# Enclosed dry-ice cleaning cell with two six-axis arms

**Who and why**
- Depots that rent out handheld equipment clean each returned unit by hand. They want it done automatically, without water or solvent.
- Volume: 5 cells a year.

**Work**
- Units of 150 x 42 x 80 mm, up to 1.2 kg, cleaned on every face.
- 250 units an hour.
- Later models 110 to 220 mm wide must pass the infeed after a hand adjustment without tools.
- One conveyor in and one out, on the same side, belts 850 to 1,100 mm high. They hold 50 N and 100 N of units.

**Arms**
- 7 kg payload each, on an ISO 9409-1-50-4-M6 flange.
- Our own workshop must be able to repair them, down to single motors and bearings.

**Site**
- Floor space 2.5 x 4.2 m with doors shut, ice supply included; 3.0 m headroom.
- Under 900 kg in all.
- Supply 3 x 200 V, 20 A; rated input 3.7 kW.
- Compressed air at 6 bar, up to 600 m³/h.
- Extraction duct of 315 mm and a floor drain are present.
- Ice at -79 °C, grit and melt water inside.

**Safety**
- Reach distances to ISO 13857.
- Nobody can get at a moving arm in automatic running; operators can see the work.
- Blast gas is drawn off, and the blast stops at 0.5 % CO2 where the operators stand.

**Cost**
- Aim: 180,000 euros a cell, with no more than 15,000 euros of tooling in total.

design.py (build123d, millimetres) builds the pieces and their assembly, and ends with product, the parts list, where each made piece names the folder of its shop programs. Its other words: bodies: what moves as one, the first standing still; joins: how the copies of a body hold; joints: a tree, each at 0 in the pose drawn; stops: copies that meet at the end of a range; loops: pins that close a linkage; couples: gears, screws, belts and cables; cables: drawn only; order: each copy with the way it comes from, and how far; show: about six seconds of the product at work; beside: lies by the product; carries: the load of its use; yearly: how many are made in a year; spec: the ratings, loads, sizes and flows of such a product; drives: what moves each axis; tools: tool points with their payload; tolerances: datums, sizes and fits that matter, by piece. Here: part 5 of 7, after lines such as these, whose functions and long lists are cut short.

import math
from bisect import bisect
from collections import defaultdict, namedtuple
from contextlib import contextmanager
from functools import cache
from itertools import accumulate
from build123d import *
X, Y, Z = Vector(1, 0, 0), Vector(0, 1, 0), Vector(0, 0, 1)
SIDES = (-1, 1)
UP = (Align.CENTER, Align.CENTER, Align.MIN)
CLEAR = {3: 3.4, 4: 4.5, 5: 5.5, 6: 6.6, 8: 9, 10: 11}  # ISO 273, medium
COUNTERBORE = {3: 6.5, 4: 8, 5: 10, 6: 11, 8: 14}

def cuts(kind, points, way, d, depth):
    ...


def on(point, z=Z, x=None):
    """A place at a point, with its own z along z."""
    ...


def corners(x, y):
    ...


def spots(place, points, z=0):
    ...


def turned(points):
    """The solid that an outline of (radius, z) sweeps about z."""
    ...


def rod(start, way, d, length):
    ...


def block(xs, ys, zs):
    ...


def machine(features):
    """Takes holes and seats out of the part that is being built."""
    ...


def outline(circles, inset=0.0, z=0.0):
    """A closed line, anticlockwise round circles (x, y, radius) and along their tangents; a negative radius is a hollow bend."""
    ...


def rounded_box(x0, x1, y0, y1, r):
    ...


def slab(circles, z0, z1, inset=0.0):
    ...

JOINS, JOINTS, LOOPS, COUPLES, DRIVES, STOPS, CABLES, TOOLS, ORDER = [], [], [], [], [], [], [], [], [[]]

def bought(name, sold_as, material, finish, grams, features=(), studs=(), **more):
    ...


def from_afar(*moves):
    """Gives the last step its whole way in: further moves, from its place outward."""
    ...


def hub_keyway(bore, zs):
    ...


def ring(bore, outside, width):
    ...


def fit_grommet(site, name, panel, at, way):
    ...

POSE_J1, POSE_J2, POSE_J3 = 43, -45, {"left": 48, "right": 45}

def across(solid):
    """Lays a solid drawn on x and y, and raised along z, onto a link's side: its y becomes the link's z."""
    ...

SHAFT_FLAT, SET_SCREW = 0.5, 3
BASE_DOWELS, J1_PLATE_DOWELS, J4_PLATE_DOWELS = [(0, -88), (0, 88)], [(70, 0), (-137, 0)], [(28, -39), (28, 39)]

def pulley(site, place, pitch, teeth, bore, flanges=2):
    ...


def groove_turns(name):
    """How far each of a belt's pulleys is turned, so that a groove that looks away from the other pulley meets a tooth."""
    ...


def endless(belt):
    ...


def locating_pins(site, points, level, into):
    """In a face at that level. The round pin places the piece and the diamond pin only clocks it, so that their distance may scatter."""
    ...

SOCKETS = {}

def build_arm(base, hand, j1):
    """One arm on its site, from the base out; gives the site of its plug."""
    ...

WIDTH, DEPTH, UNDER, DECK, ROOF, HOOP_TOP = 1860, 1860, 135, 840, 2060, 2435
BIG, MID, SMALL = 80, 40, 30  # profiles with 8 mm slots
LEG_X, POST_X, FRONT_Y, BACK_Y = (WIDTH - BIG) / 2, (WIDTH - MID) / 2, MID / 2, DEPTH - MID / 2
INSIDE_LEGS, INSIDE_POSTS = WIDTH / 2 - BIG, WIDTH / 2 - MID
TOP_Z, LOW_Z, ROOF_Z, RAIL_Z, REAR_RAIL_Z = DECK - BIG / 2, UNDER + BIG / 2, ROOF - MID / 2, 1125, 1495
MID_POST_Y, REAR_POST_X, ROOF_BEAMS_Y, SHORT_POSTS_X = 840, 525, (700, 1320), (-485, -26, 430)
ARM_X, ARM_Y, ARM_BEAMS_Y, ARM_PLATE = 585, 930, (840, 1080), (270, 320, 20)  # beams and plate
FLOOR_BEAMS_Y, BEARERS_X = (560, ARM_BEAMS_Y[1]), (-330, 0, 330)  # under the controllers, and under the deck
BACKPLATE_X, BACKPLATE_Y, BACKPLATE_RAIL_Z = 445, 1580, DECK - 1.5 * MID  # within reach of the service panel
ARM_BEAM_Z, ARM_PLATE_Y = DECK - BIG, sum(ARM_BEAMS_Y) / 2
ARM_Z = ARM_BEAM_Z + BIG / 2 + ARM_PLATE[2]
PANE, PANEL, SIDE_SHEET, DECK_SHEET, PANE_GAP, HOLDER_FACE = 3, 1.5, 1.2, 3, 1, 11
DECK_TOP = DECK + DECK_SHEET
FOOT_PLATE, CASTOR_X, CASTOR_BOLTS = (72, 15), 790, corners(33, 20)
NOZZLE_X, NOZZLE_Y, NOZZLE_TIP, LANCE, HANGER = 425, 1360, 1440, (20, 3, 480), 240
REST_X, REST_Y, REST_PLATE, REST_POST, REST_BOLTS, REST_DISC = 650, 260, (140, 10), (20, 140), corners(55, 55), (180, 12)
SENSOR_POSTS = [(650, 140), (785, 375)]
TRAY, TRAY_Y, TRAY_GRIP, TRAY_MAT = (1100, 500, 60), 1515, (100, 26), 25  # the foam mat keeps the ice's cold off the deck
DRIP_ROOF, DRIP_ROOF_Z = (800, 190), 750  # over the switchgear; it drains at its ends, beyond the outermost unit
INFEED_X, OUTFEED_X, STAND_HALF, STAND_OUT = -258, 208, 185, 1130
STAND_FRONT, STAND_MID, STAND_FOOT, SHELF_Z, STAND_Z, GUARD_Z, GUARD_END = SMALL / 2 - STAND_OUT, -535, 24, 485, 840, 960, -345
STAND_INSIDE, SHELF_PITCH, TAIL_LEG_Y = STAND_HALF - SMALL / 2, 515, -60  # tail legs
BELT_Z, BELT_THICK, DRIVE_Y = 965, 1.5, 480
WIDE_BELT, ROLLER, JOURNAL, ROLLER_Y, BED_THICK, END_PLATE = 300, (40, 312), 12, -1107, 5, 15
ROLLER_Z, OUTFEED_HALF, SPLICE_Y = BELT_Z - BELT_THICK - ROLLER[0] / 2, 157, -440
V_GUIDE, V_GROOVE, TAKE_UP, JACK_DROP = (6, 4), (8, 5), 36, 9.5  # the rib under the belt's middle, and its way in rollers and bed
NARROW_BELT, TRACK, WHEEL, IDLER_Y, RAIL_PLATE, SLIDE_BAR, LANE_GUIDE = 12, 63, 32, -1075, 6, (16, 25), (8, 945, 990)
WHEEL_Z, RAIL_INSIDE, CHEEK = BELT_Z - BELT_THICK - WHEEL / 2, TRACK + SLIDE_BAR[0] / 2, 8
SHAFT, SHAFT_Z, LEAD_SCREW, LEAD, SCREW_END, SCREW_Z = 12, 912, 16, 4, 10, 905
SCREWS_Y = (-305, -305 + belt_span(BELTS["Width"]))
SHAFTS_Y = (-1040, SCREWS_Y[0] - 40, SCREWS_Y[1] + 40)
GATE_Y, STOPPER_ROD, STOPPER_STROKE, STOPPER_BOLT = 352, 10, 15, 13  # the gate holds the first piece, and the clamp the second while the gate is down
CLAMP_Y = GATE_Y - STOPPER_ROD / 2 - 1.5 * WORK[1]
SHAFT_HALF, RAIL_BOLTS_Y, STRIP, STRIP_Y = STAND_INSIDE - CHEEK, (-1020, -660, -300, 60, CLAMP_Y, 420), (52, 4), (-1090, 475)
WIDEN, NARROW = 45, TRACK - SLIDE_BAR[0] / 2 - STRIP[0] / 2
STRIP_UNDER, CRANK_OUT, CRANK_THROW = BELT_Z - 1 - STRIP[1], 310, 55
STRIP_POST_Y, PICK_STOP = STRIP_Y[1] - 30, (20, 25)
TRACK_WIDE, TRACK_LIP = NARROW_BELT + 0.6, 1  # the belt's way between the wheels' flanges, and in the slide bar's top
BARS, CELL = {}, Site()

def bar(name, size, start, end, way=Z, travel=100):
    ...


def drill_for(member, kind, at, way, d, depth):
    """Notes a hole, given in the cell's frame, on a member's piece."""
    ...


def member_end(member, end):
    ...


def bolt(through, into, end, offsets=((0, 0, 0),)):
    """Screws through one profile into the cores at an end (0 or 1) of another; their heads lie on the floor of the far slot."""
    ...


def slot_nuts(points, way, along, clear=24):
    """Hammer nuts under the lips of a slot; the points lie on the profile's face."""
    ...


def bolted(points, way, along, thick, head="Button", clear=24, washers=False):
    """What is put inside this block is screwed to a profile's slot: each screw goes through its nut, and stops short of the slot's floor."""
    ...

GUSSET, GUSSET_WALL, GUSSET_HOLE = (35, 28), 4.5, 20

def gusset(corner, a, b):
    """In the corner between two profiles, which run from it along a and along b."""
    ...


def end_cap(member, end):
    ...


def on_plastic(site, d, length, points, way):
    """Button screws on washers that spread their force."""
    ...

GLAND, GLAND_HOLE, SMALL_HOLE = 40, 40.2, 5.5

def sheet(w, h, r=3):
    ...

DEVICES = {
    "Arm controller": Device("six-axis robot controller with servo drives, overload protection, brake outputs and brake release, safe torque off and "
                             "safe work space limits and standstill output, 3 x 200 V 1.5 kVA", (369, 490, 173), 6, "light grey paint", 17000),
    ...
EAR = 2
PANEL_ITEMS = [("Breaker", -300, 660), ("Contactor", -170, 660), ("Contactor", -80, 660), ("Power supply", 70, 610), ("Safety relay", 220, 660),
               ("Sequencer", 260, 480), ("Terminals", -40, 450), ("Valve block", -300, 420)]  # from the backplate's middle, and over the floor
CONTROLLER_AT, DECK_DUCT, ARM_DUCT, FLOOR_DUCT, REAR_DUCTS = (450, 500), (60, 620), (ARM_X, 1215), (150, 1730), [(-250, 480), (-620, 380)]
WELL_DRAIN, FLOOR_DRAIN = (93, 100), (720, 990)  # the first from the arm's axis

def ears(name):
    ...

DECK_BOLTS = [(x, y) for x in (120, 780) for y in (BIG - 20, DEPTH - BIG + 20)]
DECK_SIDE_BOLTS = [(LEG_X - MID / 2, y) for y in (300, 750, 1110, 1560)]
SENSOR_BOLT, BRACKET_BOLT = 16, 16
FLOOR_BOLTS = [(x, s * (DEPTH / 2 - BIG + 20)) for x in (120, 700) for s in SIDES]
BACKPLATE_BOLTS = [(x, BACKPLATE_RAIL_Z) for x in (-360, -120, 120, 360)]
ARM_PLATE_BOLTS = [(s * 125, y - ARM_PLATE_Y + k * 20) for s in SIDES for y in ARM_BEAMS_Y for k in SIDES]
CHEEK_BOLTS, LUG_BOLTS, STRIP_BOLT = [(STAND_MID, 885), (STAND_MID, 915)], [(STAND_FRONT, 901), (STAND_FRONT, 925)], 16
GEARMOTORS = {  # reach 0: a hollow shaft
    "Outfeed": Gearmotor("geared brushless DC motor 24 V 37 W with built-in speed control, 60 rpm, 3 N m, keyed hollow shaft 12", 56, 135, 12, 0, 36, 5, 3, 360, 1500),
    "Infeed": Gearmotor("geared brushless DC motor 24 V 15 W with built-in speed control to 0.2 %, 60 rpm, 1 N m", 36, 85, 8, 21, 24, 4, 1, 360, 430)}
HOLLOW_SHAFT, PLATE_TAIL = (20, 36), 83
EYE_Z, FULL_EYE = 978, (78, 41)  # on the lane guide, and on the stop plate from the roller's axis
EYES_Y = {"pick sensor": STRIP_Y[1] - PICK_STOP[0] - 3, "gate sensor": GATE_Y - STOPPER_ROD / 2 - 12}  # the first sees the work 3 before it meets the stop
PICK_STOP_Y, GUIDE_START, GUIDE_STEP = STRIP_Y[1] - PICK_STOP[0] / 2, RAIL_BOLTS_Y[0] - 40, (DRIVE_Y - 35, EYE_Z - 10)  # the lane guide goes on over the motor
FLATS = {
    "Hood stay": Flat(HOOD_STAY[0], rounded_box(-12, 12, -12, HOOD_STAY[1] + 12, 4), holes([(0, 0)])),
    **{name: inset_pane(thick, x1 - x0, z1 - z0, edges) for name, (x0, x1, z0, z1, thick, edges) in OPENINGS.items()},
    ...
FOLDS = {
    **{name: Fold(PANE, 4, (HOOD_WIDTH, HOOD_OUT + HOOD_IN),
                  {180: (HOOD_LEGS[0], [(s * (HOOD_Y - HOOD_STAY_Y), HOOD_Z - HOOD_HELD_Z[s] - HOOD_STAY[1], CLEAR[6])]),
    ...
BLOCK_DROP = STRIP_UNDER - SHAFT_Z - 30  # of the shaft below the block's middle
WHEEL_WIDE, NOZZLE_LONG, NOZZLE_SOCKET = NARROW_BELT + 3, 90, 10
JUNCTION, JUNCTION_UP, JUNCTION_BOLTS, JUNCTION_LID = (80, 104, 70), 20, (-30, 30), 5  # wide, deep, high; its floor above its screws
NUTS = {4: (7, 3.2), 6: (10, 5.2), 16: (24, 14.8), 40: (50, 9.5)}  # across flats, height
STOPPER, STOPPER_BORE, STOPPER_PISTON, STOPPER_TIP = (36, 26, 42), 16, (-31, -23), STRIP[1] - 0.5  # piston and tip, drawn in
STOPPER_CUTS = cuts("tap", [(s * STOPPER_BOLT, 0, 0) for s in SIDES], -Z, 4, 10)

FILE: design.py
def make_stopper_body():
    """It hangs below z = 0."""
    long, wide, high = STOPPER
    with BuildPart() as body:
        add(slab(sheet(long, wide, 3), -high, 0))
        add([rod((0, 0, STOPPER_PISTON[0]), Z, STOPPER_BORE, STOPPER_PISTON[1] - STOPPER_PISTON[0] + STOPPER_STROKE),
             rod((0, 0, 0), -Z, STOPPER_ROD + 0.06, -STOPPER_PISTON[1])], mode=Mode.SUBTRACT)
        machine(STOPPER_CUTS)
    return body.part


def make_stopper_rod():
    (low, high), r, piston = STOPPER_PISTON, STOPPER_ROD / 2, STOPPER_BORE / 2 - 0.04
    with BuildPart() as plunger:
        add(turned([(0, low), (piston, low), (piston, high), (r, high), (r, STOPPER_TIP - 1), (r - 1, STOPPER_TIP), (0, STOPPER_TIP)]))
    return plunger.part


JOINT_PLATE, JOINT_BOLTS, JOINT_POST_BOLTS = (160, 36, 3), (-65, -35, 35, 65), (0, 35)


def make_joint_plate():
    """It lies on z = 0, with y looking down; its stem is packed out to the thinner post."""
    step = (MID - SMALL) / 2
    with BuildPart() as plate:
        add([slab(sheet(*JOINT_PLATE[:2]), 0, JOINT_PLATE[2]), slab(rounded_box(-14, 14, -14, JOINT_POST_BOLTS[1] + 14, 3), -step, JOINT_PLATE[2])])
        machine(cuts("drill", [(x, 0, -step) for x in JOINT_BOLTS] + [(0, y, -step) for y in JOINT_POST_BOLTS], Z, CLEAR[6], step + JOINT_PLATE[2]))
    return plate.part


TAKE_UP_BOLTS, JACK = (9, 27), 50
TAKE_UP_CUTS = cuts("tap", [(0, side * JACK_DROP, END_PLATE / 2) for side in SIDES], X, 5, TAKE_UP)


def make_take_up_block():
    """It lies on z = 0; its jack screw runs along x, in whichever thread lies low."""
    with BuildPart() as part:
        add(block((0, TAKE_UP), (-SMALL / 2, SMALL / 2), (0, END_PLATE)))
        machine(cuts("drill", [(x, 0, 0) for x in TAKE_UP_BOLTS], Z, CLEAR[6], END_PLATE) + TAKE_UP_CUTS)
    return part.part


CLAMP_OUT = NOZZLE_Y - ROOF_BEAMS_Y[1] - SMALL / 2
CLAMP_SCREW = Vector(0, 14, CLAMP_OUT + 16)
CLAMP_CUTS = cuts("drill", [CLAMP_SCREW], -Y, CLEAR[5], 14) + cuts("tap", [CLAMP_SCREW - Y * 15], -Y, 5, 13)
COUPLING = (30, 20, 25)  # across flats, over the lance, beyond it


def make_lance_clamp():
    """Its foot lies on z = 0; the lance runs along x."""
    with BuildPart() as clamp:
        add([block((-10, 32), (-14, 14), (0, 4)), block((-10, 10), (-14, 14), (0, CLAMP_OUT + 22))])
        add([rod((-10, 0, CLAMP_OUT), X, LANCE[0] + 0.02, 20), block((-10, 10), (-1, 1), (CLAMP_OUT, CLAMP_OUT + 22))], mode=Mode.SUBTRACT)
        machine(cuts("drill", [(21, 0, 0)], Z, CLEAR[6], 4) + CLAMP_CUTS)
    return clamp.part


def make_hose_coupling():
    """The lance's end lies on z = 0."""
    flats, over, beyond = COUPLING
    with BuildPart() as union:
        with BuildSketch(Plane.XY.offset(-over)):
            RegularPolygon(flats / 2, 6, major_radius=False)
        extrude(amount=over + beyond)
        Hole(LANCE[0] / 2 - LANCE[1])
        add(rod((0, 0, 0), -Z, LANCE[0] - 0.06, over), mode=Mode.SUBTRACT)
    return union.part


def make_sensor_foot():
    with BuildPart() as foot:
        add([slab(sheet(46, 30, 8), 0, 6), rod((0, 0, 0), Z, 20, 24)])
        machine(cuts("drill", [(s * SENSOR_BOLT, 0, 0) for s in SIDES], Z, CLEAR[4], 6))
    return foot.part


def make_sensor_mast():
    with BuildPart() as mast:
        add([rod((0, 0, 24), Z, 12, 160), block((-14, 14), (-9, 9), (140, 152)), block((-7, 7), (-10, 10), (170, 200))])
    return mast.part


def make_gearmotor(name):
    g = GEARMOTORS[name]
    shaft, inside = (g.shaft, 20) if g.reach else HOLLOW_SHAFT
    with BuildPart() as case:
        add([slab(sheet(g.square, g.square, 4), -0.35 * g.length, 0), rod((0, 0, 0), -Z, g.square - 2, g.length),
             slab(sheet(2 * g.ears + 2.6 * g.screw, 0.6 * g.square, 3), -5, 0), rod((0, 0, 0), Z, 2 * g.shaft - 0.04, 3)])
        machine(cuts("drill", [(s * g.ears, 0, 0) for s in SIDES], -Z, CLEAR[g.screw], 5) + cuts("drill", [(0, 0, 3)], -Z, shaft + 0.08, inside + 3.2))
    return case.part


def make_gearmotor_shaft(name):
    g = GEARMOTORS[name]
    with BuildPart() as shaft:
        if g.reach:
            add(rod((0, 0, -20), Z, g.shaft, g.reach + 20))
            add(block((g.shaft / 2 - SHAFT_FLAT, g.shaft), (-g.shaft, g.shaft), (g.reach / 2.4, g.reach)), mode=Mode.SUBTRACT)
        else:
            add(Pos(0, 0, -HOLLOW_SHAFT[1]) * ring(g.shaft, *HOLLOW_SHAFT))
            add(hub_keyway(g.shaft, (-HOLLOW_SHAFT[1], 0)), mode=Mode.SUBTRACT)
    return shaft.part


def belt_layer(inside, outside, span, wide):
    with BuildPart() as layer:
        with BuildSketch():
            with Locations((span / 2, 0)):
                SlotCenterToCenter(span, outside)
                SlotCenterToCenter(span, inside, mode=Mode.SUBTRACT)
        extrude(amount=wide / 2, both=True)
    return layer.part


def make_wide_belt():
    """The guide's weld leaves a seam along the top, and the splice one across it; the guide's sloping flanks are drawn square"""
    span, over = DRIVE_Y - ROLLER_Y, ROLLER[0] + 2 * BELT_THICK
    with BuildPart() as belt:
        add([belt_layer(ROLLER[0], over, span, WIDE_BELT), belt_layer(ROLLER[0] - 2 * V_GUIDE[1], ROLLER[0], span, V_GUIDE[0])])
        splice = SPLICE_Y - ROLLER_Y
        add([belt_layer(over - 0.4, over + 2, span, 3), block((splice - 1, splice + 1), (over / 2 - 0.2, over), (-WIDE_BELT, WIDE_BELT))], mode=Mode.SUBTRACT)
    return belt.part


def make_narrow_belt():
    return belt_layer(WHEEL, WHEEL + 2 * BELT_THICK, DRIVE_Y - IDLER_Y, NARROW_BELT)


def make_idler_stud():
    """Its shoulder lies on z = 0, and its thread looks down."""
    with BuildPart() as part:
        add(turned([(0, -13), (3, -13), (3, 0), (6, 0), (6, 1.4), (5, 1.4), (5, 14.6), (6, 14.6), (6, 16), (0, 16)]))
    return part.part


def make_idler_wheel():
    half = [(5.04, 6.5), (7, 6.5), (7, WHEEL_WIDE / 2), (WHEEL / 2 + TRACK_LIP, WHEEL_WIDE / 2), (WHEEL / 2 + TRACK_LIP, TRACK_WIDE / 2), (WHEEL / 2, TRACK_WIDE / 2)]
    with BuildPart() as part:
        add(turned([(r, SLIDE_BAR[0] / 2 + side * z) for side in SIDES for r, z in half[::-side]]))
    return part.part


BUSH_FLANGE, SCREW_PLAY = 2, 0.8  # a lead screw's end play between its two bushes


def flanged_bush(bore, length):
    with BuildPart() as bush:
        add(turned([(bore / 2 + 0.025, -length), (bore / 2 + 1.7, -length), (bore / 2 + 2.02, 0.5 - length), (bore / 2 + 2.02, 0), (bore / 2 + 4, 0),
                    (bore / 2 + 4, BUSH_FLANGE), (bore / 2 + 0.025, BUSH_FLANGE)]))
    return bush.part


def make_guide_bush():
    return flanged_bush(SHAFT, 18)


def make_screw_bush():
    return flanged_bush(SCREW_END, CHEEK)


def lead_screw(reach):
    """Right-hand on one half and left-hand on the other; the end for pulley and crank looks up."""
    shoulder = SHAFT_HALF - BUSH_FLANGE - SCREW_PLAY / 2
    with BuildPart() as part:
        add([rod((0, 0, -shoulder), Z, LEAD_SCREW, 2 * shoulder), rod((0, 0, -STAND_INSIDE), Z, SCREW_END, STAND_INSIDE + reach)])
        add(block((SCREW_END / 2 - SHAFT_FLAT, SCREW_END), (-SCREW_END, SCREW_END), (STAND_INSIDE + 4, reach)), mode=Mode.SUBTRACT)
    return part.part


def make_crank_screw():
    return lead_screw(CRANK_OUT)


def make_rear_screw():
    return lead_screw(STAND_INSIDE + 22)


def make_lead_nut():
    with BuildPart() as nut:
        add([slab(sheet(44, 26, 5), 0, 5), rod((0, 0, -20), Z, 22, 42)])
        Hole(LEAD_SCREW / 2 + 0.05)
        machine(cuts("drill", [(s * 17, 0, 0) for s in SIDES], Z, CLEAR[4], 5))
    return nut.part


def side_thread(bore, outside, z=0):
    return cuts("tap", [(outside / 2, 0, z)], -X, 6, (outside - bore) / 2)


def make_stop_collar():
    with BuildPart() as collar:
        add(ring(SHAFT + 0.04, 22, 12))
        machine(side_thread(0, 22, 6))
    return collar.part


def make_crank():
    """The hub's set screw looks along x, and the arm along -y."""
    with BuildPart() as crank:
        add([rod((0, 0, 0), Z, 24, 22), slab([(0, 0, 8), (0, -CRANK_THROW, 6)], 16, 22)])
        add(Pos(0, -CRANK_THROW, 22) * turned([(0, 0), (4, 0), (4, 8), (7.5, 30), (7.5, 38), (4, 46), (0, 46)]))
        machine(cuts("drill", [(0, 0, 0)], Z, SCREW_END + 0.04, 15) + side_thread(0, 24, 8))
    return crank.part


COUNTER_BOLT = GUARD_END - 20


def make_width_counter():
    """The origin lies on the guard rail's face, at the bracket's screw; z looks outward and y down."""
    ahead, below = SCREWS_Y[0] - COUNTER_BOLT, GUARD_Z - SCREW_Z
    with BuildPart() as counter:
        add([block((-12, ahead - 16), (-12, 12), (0, 3)), block((ahead - 19, ahead - 16), (-12, below - 15), (0, 52))])
        add(slab(rounded_box(ahead - 16.5, ahead + 16.5, below - 31, below + 16, 6), 21, 52))
        machine(cuts("drill", [(0, 0, 0)], Z, CLEAR[6], 3) + cuts("drill", [(ahead, below, 0)], Z, SCREW_END + 0.1, 52))
    return counter.part


def make_knob():
    with BuildPart() as knob:
        add(turned([(0, -7), (3, -7), (3, 0), (6, 0), (6, 6), (9, 7), (9, 14), (7, 16), (0, 16)]))
    return knob.part


HOOK_X, HOOK_REACH, TOUCH, HANDLE, HANDLE_UP = (-740, 726), 44, (235, 68, 172), 37, 14


def make_hook():
    """z = 0 lies on the rail; y is up."""
    with BuildPart() as hook:
        add(slab(sheet(34, 20, 3), 0, HOOK_REACH))
        with BuildSketch(Plane.XY.offset(HOOK_REACH)):
            Polygon((-17, -10), (17, -10), (28, 22), (14, 22), (6, 7), (-6, 7), (-14, 22), (-28, 22), align=None)
        extrude(amount=4)
        machine(cuts("drill", [(0, -1, 0)], Z, CLEAR[6] + 2, 4) + cuts("pocket", [(0, 0, 4)], Z, COUNTERBORE[6], HOOK_REACH))
    return hook.part


def handle():
    """The origin is the middle of its bar."""
    with BuildPart() as bow:
        with BuildLine() as path:
            FilletPolyline((-50, 0, -HANDLE), (-50, 0, 0), (50, 0, 0), (50, 0, -HANDLE), radius=12)
        sweep(Face(outline(rounded_box(-54, -46, -5, 5, 1.5), z=-HANDLE)), path.wire())
    return bow.part


def hung_case(wide, deep, high):
    return Pos(0, deep / 2, 0) * across(slab(rounded_box(-wide / 2, wide / 2, -HANDLE - high, -HANDLE, 6), 0, deep))


def make_touch_panel():
    wide, deep, high = TOUCH
    top, front = -HANDLE, -deep / 2
    with BuildPart() as case:
        add([hung_case(*TOUCH), handle(), block((-100, 100), (front - 2, front), (top - high + 11, top - 11))])  # with the screen's bezel
        for side in SIDES:  # the side guards are thicker in their upper half
            xs = (side * (wide / 2 - 14), side * (wide / 2 + 2))
            add([block(xs, (front - 3, 1 - front), (top - high - 2, top + 2)), block(xs, (front - 8, front), (top - high / 2, top + 2))])
        add(block((-87, 87), (front - 2, front + 3), (top - high + 22, top - 22)), mode=Mode.SUBTRACT)
    return case.part


def make_touch_gland():
    with BuildPart() as gland:
        add(turned([(0, 0), (14, 0), (14, -16), (10, -22), (0, -22)]))
    return gland.part


TEACH, TEACH_X = (130, 56, 280), -110


def make_teach_pendant():
    wide, deep, high = TEACH
    with BuildPart() as case:
        add([hung_case(*TEACH), handle(), rod((40, -deep / 2, -HANDLE - 25), -Y, 30, 18), rod((-40, -deep / 2, -HANDLE - 25), -Y, 20, 10)])  # stop button, mode key
        add(block((-55, 55), (-deep / 2, 2 - deep / 2), (-HANDLE - 140, -HANDLE - 55)), mode=Mode.SUBTRACT)
    return case.part


def make_touch_screen():
    top, front = -HANDLE, -TOUCH[1] / 2
    with BuildPart() as glass:
        add(block((-87, 87), (front + 1, front + 3), (top - TOUCH[2] + 22, top - 22)))
    return glass.part


STOP_BOX, STOP_BOXES_X = (78, 70, 64), (-565, 517)
STOP_BOX_CUTS = cuts("tap", [(0, -GUSSET_HOLE, 0)], Z, 6, 8)


def make_stop_box():
    """The origin lies on the rail's face, under the box."""
    wide, deep, high = STOP_BOX
    with BuildPart() as box:
        add(Plane.YZ * slab(rounded_box(-deep - 3, -3, 0, high, 4), -wide / 2, wide / 2))
        for side in SIDES:  # the seams of the end plates
            seam = sorted((side * (wide / 2 - 3), side * (wide / 2 - 3.6)))
            add(Plane.YZ * (slab(rounded_box(-deep - 3, -3, 0, high, 4), *seam, -1) - slab(rounded_box(-deep - 3, -3, 0, high, 4), *seam, 0.6)),
                mode=Mode.SUBTRACT)
        machine(STOP_BOX_CUTS)
    return box.part


def make_stop_grommet():
    with BuildPart() as grommet:
        add(turned([(0, 0), (13, 0), (12, 2), (5, 3), (0, 3)]))
    return grommet.part


def make_stop_ring():
    return ring(22, 30, 10)


def make_stop_button():
    with BuildPart() as head:
        add(turned([(0, 0), (11, 0), (11, 10), (17, 10), (17, 20), (20, 20), (20, 27), (15, 31), (0, 32)]))
    return head.part


TOWER_Z, TOWER_OUT, TOWER_POLE, LAMP = 1870, 36, 257, (40, 37)
TOWER_BOLTS = (-30, -60)


def make_tower_pole():
    """The origin lies on the post's face, level with the bracket's top."""
    with BuildPart() as pole:
        add([block((-14, 14), (-3, 0), (-75, 0)), block((-14, 14), (-TOWER_OUT - 14, 0), (-3, 0))])
        add(Pos(0, -TOWER_OUT, 0) * turned([(0, -14), (12, -14), (12, 10), (9, 10), (9, TOWER_POLE), (LAMP[0] / 2, TOWER_POLE + 4),
            (LAMP[0] / 2, TOWER_POLE + 75), (0, TOWER_POLE + 75)]))
        machine(cuts("drill", [(0, 0, z) for z in TOWER_BOLTS], -Y, CLEAR[6], 3))
    return pole.part


def make_lamp():
    return ring(30, *LAMP)


def make_tower_cap():
    with BuildPart() as cap:
        Cylinder(LAMP[0] / 2, 50, align=UP)
        fillet(cap.edges().sort_by(Axis.Z)[-1], 3)
    return cap.part


FEEDER, FEEDER_AT = (480, 560, 950), (-620, 2330)
FEEDER_OUTLETS = [(-190, -210), (-190, -140)]


def make_ice_feeder():
    wide, deep, high = FEEDER
    with BuildPart() as feeder:
        add(slab(sheet(wide, deep, 30), 90, high))
        add(Pos(40, 60, high) * turned([(0, 0), (170, 0), (170, 50), (160, 62), (30, 70), (20, 100), (0, 100)]))
        add([rod((x, y, high), Z, 44, 60) for x, y in FEEDER_OUTLETS] + [rod((x, y, 0), Z, 60, 90) for x, y in corners(wide / 2 - 50, deep / 2 - 50)])
        add(Pos(40, 60, high) * turned([(0, -520), (30, -520), (150, -300), (150, 30), (0, 30)]), mode=Mode.SUBTRACT)  # the hopper
    return feeder.part


# ---------------------------------------------------------------- the cell: assembly

FRONT = Plane.XZ.location
FLOOR_Z = UNDER + BIG + FLATS["Floor"].thick
HANDS = {-1: "Left", 1: "Right"}
MAINS_GLAND = on((REAR_DUCTS[0][0], DEPTH + PANEL, REAR_DUCTS[0][1]), Y)
RESET_Z, CLIPS_Z = 1344, (1440, 1100)
ISOLATOR_X, DUMP_X, EARTH_X = -280, REAR_DUCTS[1][0], -100  # the isolator stands clear of the feeder


def upright(name, x, side):
    """The place of a flat piece drawn on the cell's y and z, with one face at x and the other toward side."""
    return on((x if side > 0 else x - FLATS[name].thick, 0, 0), X, Y)


def grub(site, d, length, place, shaft):
    """A set screw along the place's x, whose tip bears at the radius shaft."""
    site.at(place).screws(d, length, [(shaft + length, 0, 0)], X, "Set")


def nuts_under(site, d, points):
    site.put_all(f"Nut M{d}", [Pos(Vector(p) - Z * NUTS[d][1]) for p in points], -Z, 110)


def fit_device(site, name, place, length=6):
    d = DEVICES[name]
    site.at(place).put(name, travel=30)
    site.at(place).screws(d.screw, length, spots(Location(), ears(name), EAR))
    return site.at(place)


def device_on_slot(name, at, way, along):
    place = on(at, way, along)
    with bolted(spots(place, ears(name)), way, along, EAR):
        CELL.put(name, place, way, 30)
    return CELL.at(place)


def fit_gland(name, place, thick):
    """It grips and seals each cable that passes a wall."""
    CELL.at(place).put(name, travel=30)
    CELL.at(place).put("Gland nut", Pos(0, 0, -thick - NUTS[GLAND][1]), -Z, 20)
    return CELL.at(place)


@contextmanager
def moving_with(body):
    """What the cell's helpers put inside this block belongs to that body."""
    CELL.body, before = body, CELL.body
    yield
    CELL.body = before


def fit_controllers():
    """On the floor of the base."""
    for s, hand in HANDS.items():
        with bolted([(s * x, DEPTH / 2 + y, UNDER + BIG) for x, y in FLOOR_BOLTS], Z, X, FLATS["Floor"].thick), CELL.bench(Z, 700):
            floor = CELL.put("Floor", Pos(0, DEPTH / 2, UNDER + BIG) if s > 0 else Pos(0, DEPTH / 2, FLOOR_Z) * Rot(0, 180, 0))
            fit_grommet(CELL, "Hose grommet", floor, (s * FLOOR_DRAIN[0], FLOOR_DRAIN[1], FLOOR_Z), Z)
        SOCKETS["floor gland", s] = fit_gland(f"{hand} floor gland", Pos(s * FLOOR_DUCT[0], FLOOR_DUCT[1], FLOOR_Z), FLATS["Floor"].thick)
        site = CELL.at(Pos(s * CONTROLLER_AT[0], CONTROLLER_AT[1], FLOOR_Z))
        site.put("Arm controller", travel=600)
        site.screws(6, 12, spots(Location(), ears("Arm controller"), EAR))
        nuts_under(site, 6, spots(Location(), ears("Arm controller"), -FLATS["Floor"].thick))


def fit_switchgear():
    """Behind the service panel. Gives the rail that it hangs on."""
    y = BACKPLATE_Y - MID / 2
    rail = bar("Backplate rail", MID, (-INSIDE_LEGS, y, BACKPLATE_RAIL_Z), (INSIDE_LEGS, y, BACKPLATE_RAIL_Z))
    with bolted([(BACKPLATE_X + x, BACKPLATE_Y, z) for x, z in BACKPLATE_BOLTS], Y, X, FLATS["Backplate"].thick + FOLDS["Drip roof"].thick):
        CELL.put("Backplate", on((BACKPLATE_X, BACKPLATE_Y, 0), Y, -X), Y)
        CELL.put("Drip roof", Pos(BACKPLATE_X, BACKPLATE_Y + FLATS["Backplate"].thick + DRIP_ROOF[1] / 2, DRIP_ROOF_Z), Y)
    for name, x, z in PANEL_ITEMS:
        SOCKETS[name if name not in SOCKETS else name + " 2"] = fit_device(CELL, name, on((BACKPLATE_X + x, BACKPLATE_Y + FLATS["Backplate"].thick, z), Y, Z))
    SOCKETS["earth"] = CELL.at(on((EARTH_X, BACKPLATE_Y, BACKPLATE_RAIL_Z), Y, -Z))
    with bolted([SOCKETS["earth"].point((0, 0, 0))], Y, X, 1):
        SOCKETS["earth"].put("Earth tag")
    return rail


def build_base():
    pair = lambda u, v: [u * s * 20 + v for s in SIDES]
    ends = (BIG / 2, DEPTH - BIG / 2)
    legs = {(s, y): bar("Corner leg", BIG, (s * LEG_X, y, UNDER), (s * LEG_X, y, DECK - BIG)) for s in SIDES for y in ends}
    sills = {s: bar("Side sill", BIG, (s * LEG_X, BIG, LOW_Z), (s * LEG_X, DEPTH - BIG, LOW_Z)) for s in SIDES}
    lows = {y: bar("Cross sill", BIG, (-INSIDE_LEGS, y, LOW_Z), (INSIDE_LEGS, y, LOW_Z)) for y in ends}
    floor_beams = [bar("Cross beam", BIG, (-INSIDE_LEGS, y, LOW_Z), (INSIDE_LEGS, y, LOW_Z)) for y in FLOOR_BEAMS_Y]
    for (s, y), leg in legs.items():
        bolt(leg, sills[s], y > BIG, pair(X, -Z * 20))
        bolt(leg, lows[y], s > 0, pair(Y, Z * 20))
    under = {**{(s * LEG_X, ARM_PLATE_Y): sills[s] for s in SIDES}, **{(0, y): lows[y] for y in ends}}
    props = {at: bar("Middle leg", BIG, (*at, UNDER + BIG), (*at, DECK - BIG)) for at in under}
    diagonal = [(20, 20, 0), (-20, -20, 0)]
    for at, leg in props.items():
        bolt(under[at], leg, 0, diagonal)
    fit_controllers()
    sides = {s: bar("Left side beam" if s < 0 else "Right side beam", BIG, (s * LEG_X, 0, TOP_Z), (s * LEG_X, DEPTH, TOP_Z)) for s in SIDES}
    arm_beams = [bar("Cross beam", BIG, (-INSIDE_LEGS, y, ARM_BEAM_Z), (INSIDE_LEGS, y, ARM_BEAM_Z)) for y in ARM_BEAMS_Y]
    gear_rail = fit_switchgear()
    tops = {y: bar(name, BIG, (-INSIDE_LEGS, y, TOP_Z), (INSIDE_LEGS, y, TOP_Z)) for y, name in zip(ends, ("Front beam", "Rear beam"))}
    bearers = [bar("Deck bearer", MID, (x, BIG, DECK - MID / 2), (x, DEPTH - BIG, DECK - MID / 2)) for x in BEARERS_X]
    for s in SIDES:
        for beam in (*arm_beams, *floor_beams):
            bolt(sills[s] if beam in floor_beams else sides[s], beam, s > 0, pair(Y, Z * 20))
        bolt(sides[s], gear_rail, s > 0)
        bolt(sides[s], props[s * LEG_X, ARM_PLATE_Y], 1, diagonal)
        for y in ends:
            outward = Y * (20 if y > BIG else -20)
            bolt(sides[s], legs[s, y], 1, pair(X, outward))
            bolt(sides[s], tops[y], s > 0, pair(Z, -outward))
            end_cap(sides[s], y > BIG)
    for y in ends:
        bolt(tops[y], props[0, y], 1, diagonal)
        for bearer in bearers:
            bolt(tops[y], bearer, y > BIG)
    for (s, y), leg in legs.items():
        site = CELL.at(Pos(s * LEG_X, y, UNDER - FOOT_PLATE[1]))
        site.put("Foot plate", way=-Z)
        site.screws(8, 30, diagonal, -Z)
        for x, v, _ in diagonal:
            drill_for(leg, "tap", (s * LEG_X + x, y + v, UNDER), Z, 8, 17)
        with site.bench(-Z, 45):
            CELL.put("Foot M16", Pos(s * LEG_X, y, 0))
            site.put("Nut M16", Pos(0, 0, -NUTS[16][1]), Z, 55)
        with bolted([(s * CASTOR_X + u, y + v, UNDER) for u, v in CASTOR_BOLTS], -Z, X, 3):
            CELL.put("Castor", Pos(s * CASTOR_X, y, UNDER), -Z, 30)
    return sides, tops[ends[0]]


def build_deck():
    """Gives the plugs of the two arms. The deck's edges and its middle seam lie in sealant."""
    plates, decks = {}, []
    for s, hand in HANDS.items():
        with bolted([(s * ARM_X + x, ARM_PLATE_Y + y, ARM_Z - ARM_PLATE[2]) for x, y in ARM_PLATE_BOLTS], Z, X, ARM_PLATE[2], "Cap", washers=True), CELL.bench():
            plates[s] = CELL.put("Arm plate", Pos(s * ARM_X, ARM_PLATE_Y, ARM_Z - ARM_PLATE[2]))
            SOCKETS["drain", s] = CELL.at(on(Vector(s * ARM_X, ARM_Y, ARM_Z - ARM_PLATE[2]) + Vector(WELL_DRAIN), -Z))
            SOCKETS["drain", s].put("Drain nipple", travel=20)
        JOINS.append([CELL.put("Deck seal", Pos(s * ARM_X, ARM_Y, DECK)), plates[s], "glue"])  # keeps dirt and melt water off the controllers
        slot_nuts([(s * x, y, DECK) for x, y in DECK_BOLTS[1::2]], Z, X)  # their screws also hold the splash wall
        front, side = ([(s * x, y, DECK) for x, y in points] for points in (DECK_BOLTS[::2], DECK_SIDE_BOLTS))
        with bolted(front, Z, X, DECK_SHEET), bolted(side, Z, Y, DECK_SHEET), CELL.bench():
            decks.append(CELL.put(f"{hand} deck", Pos(0, 0, DECK)))
            SOCKETS["deck gland", s] = fit_gland(f"{hand} deck gland", Pos(s * DECK_DUCT[0], DECK_DUCT[1], DECK_TOP), DECK_SHEET)
            fit_gland("Arm gland", Pos(s * ARM_DUCT[0], ARM_DUCT[1], DECK_TOP), DECK_SHEET)
    plugs = {}
    for s, hand in ((-1, "left"), (1, "right")):
        base = CELL.at(Pos(s * ARM_X, ARM_Y, ARM_Z) * Rot(0, 0, -90))
        locating_pins(base, BASE_DOWELS, 0, plates[s])
        plugs[s] = build_arm(base, hand, -s * POSE_J1)
        rest = CELL.at(Pos(s * REST_X, REST_Y, DECK_TOP))
        top = REST_PLATE[1] + REST_POST[1]
        rest.put("Rest plate")
        rest.put_all("Rest post", [Pos(x, y, REST_PLATE[1]) for x, y in REST_BOLTS])
        rest.screws(6, 25, spots(Location(), REST_BOLTS, -DECK_SHEET), -Z, clear=100)
        table = rest.put("Rest top", Pos(0, 0, top))
        rest.screws(6, 22, spots(Location(), REST_BOLTS, top + REST_PLATE[1]))
        JOINS.append([rest.put("Rest disc", Pos(0, 0, top + REST_PLATE[1])), table, "rests"])
        for x, y in SENSOR_POSTS:
            post = CELL.at(Pos(s * x, y, DECK_TOP))
            post.step([post.copy("Sensor foot"), post.copy("Sensor mast")])
            post.screws(4, 14, [(k * SENSOR_BOLT, 0, 6) for k in SIDES])
            nuts_under(post, 4, [(k * SENSOR_BOLT, 0, -DECK_SHEET) for k in SIDES])
    mat, on_mat = CELL.put("Tray mat", Pos(0, TRAY_Y, DECK_TOP)), Pos(0, TRAY_Y, DECK_TOP + TRAY_MAT)
    JOINS.extend([mat, deck, "glue"] for deck in decks)
    with CELL.bench():  # it is lifted out through either rear door
        tray = CELL.put("Debris tray", on_mat)
        JOINS.extend([CELL.put("Tray end", on_mat * upright("Tray end", s * TRAY[0] / 2, s), X * s), tray, "weld"] for s in SIDES)  # TIG, watertight
    JOINS.append([tray, mat, "rests"])
    return plugs


def stand_foot(leg):
    at, _ = member_end(leg, 0)
    drill_for(leg, "tap", at, Z, 6, 24)
    with CELL.bench(-Z, 30):
        CELL.put("Foot M6", Pos(at.X, at.Y, 0))
        CELL.put("Nut M6", Pos(at - Z * NUTS[6][1]))


def build_stand(x, mid_legs, rail, rail_end):
    """The part that both stands share; gives the middle legs."""
    under, cross = STAND_Z - SMALL / 2, lambda name, y, z: bar(name, SMALL, (x - STAND_INSIDE, y, z), (x + STAND_INSIDE, y, z))
    legs, mids, rails, lows, tails = {}, {}, {}, {}, {}
    for s in SIDES:
        u, (name, top) = x + s * STAND_HALF, mid_legs[s]
        legs[s] = bar("Stand leg", SMALL, (u, STAND_FRONT, STAND_FOOT), (u, STAND_FRONT, under))
        mids[s] = bar(name, SMALL, (u, STAND_MID, STAND_FOOT), (u, STAND_MID, top))
        lows[s] = bar("Shelf rail", SMALL, (u, STAND_FRONT + SMALL / 2, SHELF_Z), (u, STAND_MID - SMALL / 2, SHELF_Z))
        bolt(legs[s], lows[s], 0)
        bolt(mids[s], lows[s], 1)
        tails[s] = bar("Shelf tail", SMALL, (u, STAND_MID + SMALL / 2, SHELF_Z), (u, STAND_MID + SHELF_PITCH + SMALL / 2, SHELF_Z))
        for way in SIDES:
            gusset((u, STAND_MID + way * SMALL / 2, SHELF_Z + SMALL / 2), Y * way, Z)
        prop = bar("Tail leg", SMALL, (u, TAIL_LEG_Y, STAND_FOOT), (u, TAIL_LEG_Y, SHELF_Z - SMALL / 2), -Z)
        bolt(tails[s], prop, 1)
        rails[s] = bar(rail, SMALL, (u, -STAND_OUT, STAND_Z), (u, rail_end, STAND_Z))
        bolt(rails[s], legs[s], 1)
        bolt(*((rails[s], mids[s]) if top == under else (mids[s], rails[s])), 1)
        end_cap(rails[s], 0)
        for leg in (legs[s], mids[s], prop):
            stand_foot(leg)
    cross("Stand tie", STAND_MID, SHELF_Z)
    for way, held in zip(SIDES, (lows, tails)):
        member = cross("Stand cross rail", STAND_MID + way * SHELF_PITCH, SHELF_Z)
        for s in SIDES:
            bolt(held[s], member, s > 0)
        gusset((x + way * STAND_INSIDE, STAND_MID, SHELF_Z + SMALL / 2), X * -way, Z)
        glaze("Shelf", Pos(x, STAND_MID + way * SHELF_PITCH / 2, SHELF_Z) * Rot(-90, 0, 0))
    for y in (STAND_MID, STAND_FRONT):
        cross("Stand tie", y, STAND_Z)
        for s in SIDES:
            gusset((x + s * STAND_INSIDE, y, under), X * -s, -Z)
    return mids


def fit_gearmotor(site, name, label, place):
    """place: on the face that carries it, with z along the shaft."""
    g, seat = GEARMOTORS[name], site.at(place)
    shaft = seat.joint(label, axis=Z * round(Plane(seat.frame).z_dir.X))
    parts = [seat.copy(f"{name} gearmotor"), shaft.copy(f"{name} gearmotor shaft")]
    seat.step(parts, -Z, (g.reach or HOLLOW_SHAFT[1]) + 10)
    seat.screws(g.screw, 10 if g.screw < 5 else 18, [(s * g.ears, 0, -5) for s in SIDES], -Z)
    DRIVES.append({"joint": label, "by": parts, "rated": g.torque, "peak": 2 * g.torque, "speed": g.speed})
    SOCKETS[label] = seat.at(on((0, 0, -g.length), -Z))
    return shaft


def fit_stopper(site, label, place, wall, length, out):
    """An air cylinder behind a wall, through which its rod comes; out: how far that stands out as it waits."""
    seat = SOCKETS[label] = site.at(place)
    plunger = seat.joint(label, kind="slide", range=[-out, STOPPER_STROKE - out])
    parts = [seat.copy("Stopper body"), plunger.copy("Stopper rod", Pos(0, 0, out))]
    seat.step(parts, -Z, 30)
    seat.screws(4, length, [c.at + Z * wall for c in STOPPER_CUTS], head="Countersunk")
    DRIVES.append({"joint": label, "by": parts, "rated": 120, "peak": 120, "speed": 200})

def build_lane(s, word):
    """One rail of the infeed, on its slide; gives the copies that end its travel, and its nut on the crank's screw."""
    rail = CELL.joint(f"{word} rail", axis=X * s, kind="slide", range=[-NARROW, WIDEN])
    inside = INFEED_X + s * RAIL_INSIDE
    outside = inside + s * RAIL_PLATE
    with rail.bench(X * s, 200):
        plate = rail.put("Rail plate", upright("Rail plate", inside, s))
        bushes = rail.put_all("Guide bush", [on((outside, y, SHAFT_Z), X * s) for y in SHAFTS_Y], X * s)
        JOINS.extend([bush, plate, "press"] for bush in bushes)
        nuts = rail.put_all("Lead nut", [on((outside, y, SCREW_Z), X * s) for y in SCREWS_Y], X * s)
        rail.screws(4, 10, [(outside + s * 5, y + k * 17, SCREW_Z) for y in SCREWS_Y for k in SIDES], X * s)
        slide = rail.put("Slide bar", on((INFEED_X + s * TRACK, IDLER_Y + 24, BELT_Z - BELT_THICK - SLIDE_BAR[1] / 2), Y, -X), X * -s)
        rail.put("Lane guide", upright("Lane guide", outside, s), X * s)
        on_plastic(rail, 5, 25, [(outside + s * LANE_GUIDE[0], y, WHEEL_Z + 5) for y in RAIL_BOLTS_Y], X * s)
        shaft = fit_gearmotor(rail, "Infeed", f"{word} infeed belt", on((outside, DRIVE_Y, WHEEL_Z), X * -s))
        hub = Pos(0, 0, RAIL_PLATE + SLIDE_BAR[0] / 2)
        wheel = shaft.put("Drive wheel", hub)
        grub(shaft, 4, 10, hub, GEARMOTORS["Infeed"].shaft / 2 - SHAFT_FLAT)
        seat = rail.at(on((inside, IDLER_Y, WHEEL_Z), X * -s))
        idler = seat.joint(f"{word} idler", axis=Z * -s)
        parts = [seat.copy("Idler stud"), idler.copy("Idler wheel")]
        seat.step(parts)
        nuts_under(seat, 6, [(0, 0, -RAIL_PLATE)])
        belt = rail.copy("Narrow belt", on((INFEED_X + s * TRACK, IDLER_Y, WHEEL_Z), X, Y))
        endless(belt)
        COUPLES.append({"follows": idler.body, "drive": shaft.body, "between": [parts[1], wheel], "belt": belt})
        if s < 0:
            for name, y in EYES_Y.items():
                SOCKETS[name] = fit_device(rail, "Photo sensor", on((outside + s * LANE_GUIDE[0], y, EYE_Z), X * s, Y), 8)
            fit_stopper(rail, "clamp", on((outside + s * LANE_GUIDE[0], CLAMP_Y, EYE_Z), X * -s, Y), LANE_GUIDE[0], 16, 0)
    return rail.body, slide, bushes[1], nuts[0]


def build_infeed():
    x = INFEED_X
    under, guard = STAND_Z + SMALL / 2, GUARD_Z - SMALL / 2
    mids = build_stand(x, {-1: ("Left infeed leg", guard + SMALL), 1: ("Right infeed leg", guard)}, "Infeed stand rail", STAND_MID - SMALL / 2)
    posts = {}
    for s in SIDES:
        posts[s] = bar("Guard post", SMALL, (x + s * STAND_HALF, STAND_FRONT, under), (x + s * STAND_HALF, STAND_FRONT, guard))
        gusset((x + s * STAND_INSIDE, STAND_FRONT, under), X * -s, Z)
    gusset((x - STAND_HALF, STAND_MID - SMALL / 2, under), -Y, Z)
    CELL.put("Strip post", Pos(x, STRIP_POST_Y, DECK_TOP))
    CELL.screws(6, 12, [(x, STRIP_POST_Y, DECK)], -Z, clear=100)
    fixings = {s: [(x + s * STAND_INSIDE, y, z) for y, z in CHEEK_BOLTS + LUG_BOLTS] for s in SIDES}
    with bolted(fixings[-1], X, Z, CHEEK), bolted(fixings[1], -X, Z, CHEEK), CELL.bench(Z, 200):
        CELL.put_all("Guide shaft", [on((x, y, SHAFT_Z), X) for y in SHAFTS_Y])
        for y in SHAFTS_Y:
            CELL.put("Strip block", on((x - STRIP[0] / 2 + 2, y, SHAFT_Z + BLOCK_DROP), X, Y), X, 200)
            grub(CELL, 4, 6, on((x, y, SHAFT_Z), X, Y), SHAFT / 2)
        strip = CELL.put("Centre strip", Pos(x, 0, STRIP_UNDER))
        fit_stopper(CELL, "gate", on((x, GATE_Y, STRIP_UNDER), Z, Y), STRIP[1], 12, STOPPER_STROKE)
        CELL.put("Pick stop", on((x + STRIP[0] / 2 - 2, PICK_STOP_Y, STRIP_UNDER + STRIP[1] + PICK_STOP[1] / 2), -X, Y))  # the belts push the work square against it
        CELL.screws(4, 12, [(x + k * STRIP_BOLT, PICK_STOP_Y, STRIP_UNDER) for k in SIDES], -Z)
        CELL.screws(4, 12, [(x + k * STRIP_BOLT, y, STRIP_UNDER + STRIP[1]) for k in SIDES for y in SHAFTS_Y], head="Countersunk")
        turns = groove_turns("Width")
        axes = [on((x, y, SCREW_Z), -X, Y) for y in SCREWS_Y]
        crank = CELL.at(axes[0]).joint("width crank", range=[-NARROW * 360 / LEAD, WIDEN * 360 / LEAD]).at(turns[0])
        rear = CELL.at(axes[1]).joint("rear screw").at(turns[1])
        screw = crank.put("Crank screw", way=Z)
        rear.put("Rear screw", way=Z)
        for s, word in ((-1, "left"), (1, "right")):
            joint, slide, bush, nut = build_lane(s, word)
            for y in SHAFTS_Y[:0:-1]:  # beside each screw
                place = on((x + s * (RAIL_INSIDE + RAIL_PLATE + BUSH_FLANGE + WIDEN), y, SHAFT_Z), X * s, Z)
                collar = CELL.put("Stop collar", place, X * s, 60)
                grub(CELL, 6, 6, place * Pos(0, 0, 6), SHAFT / 2)
            STOPS.extend([{"joint": joint, "at": WIDEN, "between": [bush, collar]}, {"joint": joint, "at": -NARROW, "between": [slide, strip]}])
            # Both screws move each rail, 375 apart, so that it can't cock; only the front nut is named
            COUPLES.append({"follows": joint, "drive": crank.body, "ratio": LEAD / 360, "between": [nut, screw], "unit": True})
            face_x = x + s * SHAFT_HALF
            with CELL.bench(X * s, 170):
                cheek = CELL.put("Infeed cheek", upright("Infeed cheek", face_x, s))
                JOINS.extend([b, cheek, "press"] for b in CELL.put_all("Screw bush", [on((face_x, y, SCREW_Z), X * -s) for y in SCREWS_Y], X * -s))
            CELL.put("Shaft lug", upright("Shaft lug", face_x, s), X * s)
            CELL.screws(6, 20, [(face_x + s * CHEEK, y, SHAFT_Z) for y in SHAFTS_Y], X * s)
        level = STAND_INSIDE + 11
        wheels = [pulley(site, Pos(0, 0, level), 5, 20, SCREW_END, flanges) for site, flanges in ((rear, 2), (crank, 1))]
        bought("Width belt", "timing belt HTD 5M, 9 wide, endless, 850 long", "rubber", "black rubber", 26, flexible=True)
        belt = CELL.copy("Width belt", axes[0] * Pos(0, 0, level))
        endless(belt)
        COUPLES.append({"follows": rear.body, "drive": crank.body, "between": wheels, "belt": belt})
    CELL.screws(5, 14, [(x + s * (STAND_INSIDE - CHEEK / 2), SHAFTS_Y[2] + 10, DECK) for s in SIDES], -Z, clear=100)
    CELL.screws(4, 12, [(x, STRIP_POST_Y, STRIP_UNDER + STRIP[1])], head="Countersunk")
    bar("Guard prop", SMALL, (x + 18, STAND_FRONT, under), (x + 18, STAND_FRONT, guard))
    for s in SIDES:
        gusset((x + 18 + s * SMALL / 2, STAND_FRONT, under), X * s, Z)
    front = bar("Guard bar", SMALL, (x - STAND_HALF - SMALL / 2, STAND_FRONT, GUARD_Z), (x + STAND_INSIDE, STAND_FRONT, GUARD_Z))
    right = bar("Right guard rail", SMALL, (x + STAND_HALF, -STAND_OUT, GUARD_Z), (x + STAND_HALF, GUARD_END, GUARD_Z))
    bolt(front, posts[-1], 1)
    bolt(right, posts[1], 1)
    bolt(right, mids[1], 1)
    beside = x - STAND_HALF - SMALL / 2
    with bolted([(beside, STAND_MID, GUARD_Z)], -X, Z, SMALL, washers=True):
        left = bar("Left guard rail", SMALL, (beside - SMALL / 2, -STAND_OUT, GUARD_Z), (beside - SMALL / 2, GUARD_END, GUARD_Z), -X)
    drill_for(left, "drill", (beside, STAND_MID, GUARD_Z), -X, CLEAR[6], SMALL)
    gusset((x + STAND_INSIDE, STAND_FRONT + SMALL / 2, GUARD_Z), -X, Y)
    gusset((beside, STAND_FRONT + SMALL / 2, GUARD_Z), X, Y)
    for member, end in ((left, 0), (right, 0), (left, 1), (right, 1), (mids[-1], 1)):
        end_cap(member, end)
    with bolted([(beside - SMALL, COUNTER_BOLT, GUARD_Z)], -X, Y, 3):
        CELL.put("Width counter", on((beside - SMALL, COUNTER_BOLT, GUARD_Z), -X, Y), -X, 90)
    crank.put("Crank", Pos(0, 0, CRANK_OUT - 15))
    grub(crank, 6, 8, Pos(0, 0, CRANK_OUT - 7), SCREW_END / 2 - SHAFT_FLAT)
    box = SOCKETS["junction box"] = CELL.at(on((beside, STAND_FRONT + 42, STAND_Z), -X, Y))
    with bolted([box.point((u, 0, 0)) for u in JUNCTION_BOLTS], -X, Y, EAR):
        box.step([box.copy("Junction box"), box.copy("Selector knob", on((0, -JUNCTION_UP - JUNCTION[2], JUNCTION[0] - 32), -Y))], Z, 30)


def fit_baffle():
    """Gives the short posts, two of which carry it."""
    posts = [bar("Short post", SMALL, (x, FRONT_Y, DECK), (x, FRONT_Y, RAIL_Z - SMALL / 2)) for x in SHORT_POSTS_X]
    for post in posts[::2]:
        bolt(FRONT_BEAM, post, 0)
        from_afar(-Y * 200)
    back = FRONT_Y + SMALL / 2
    with bolted([(x, back, z) for x, z, _ in FLATS["Outfeed baffle"].holes], Y, Z, PANE, washers=True):
        CELL.put("Outfeed baffle", Pos(0, back + PANE, 0) * FRONT)
    return posts
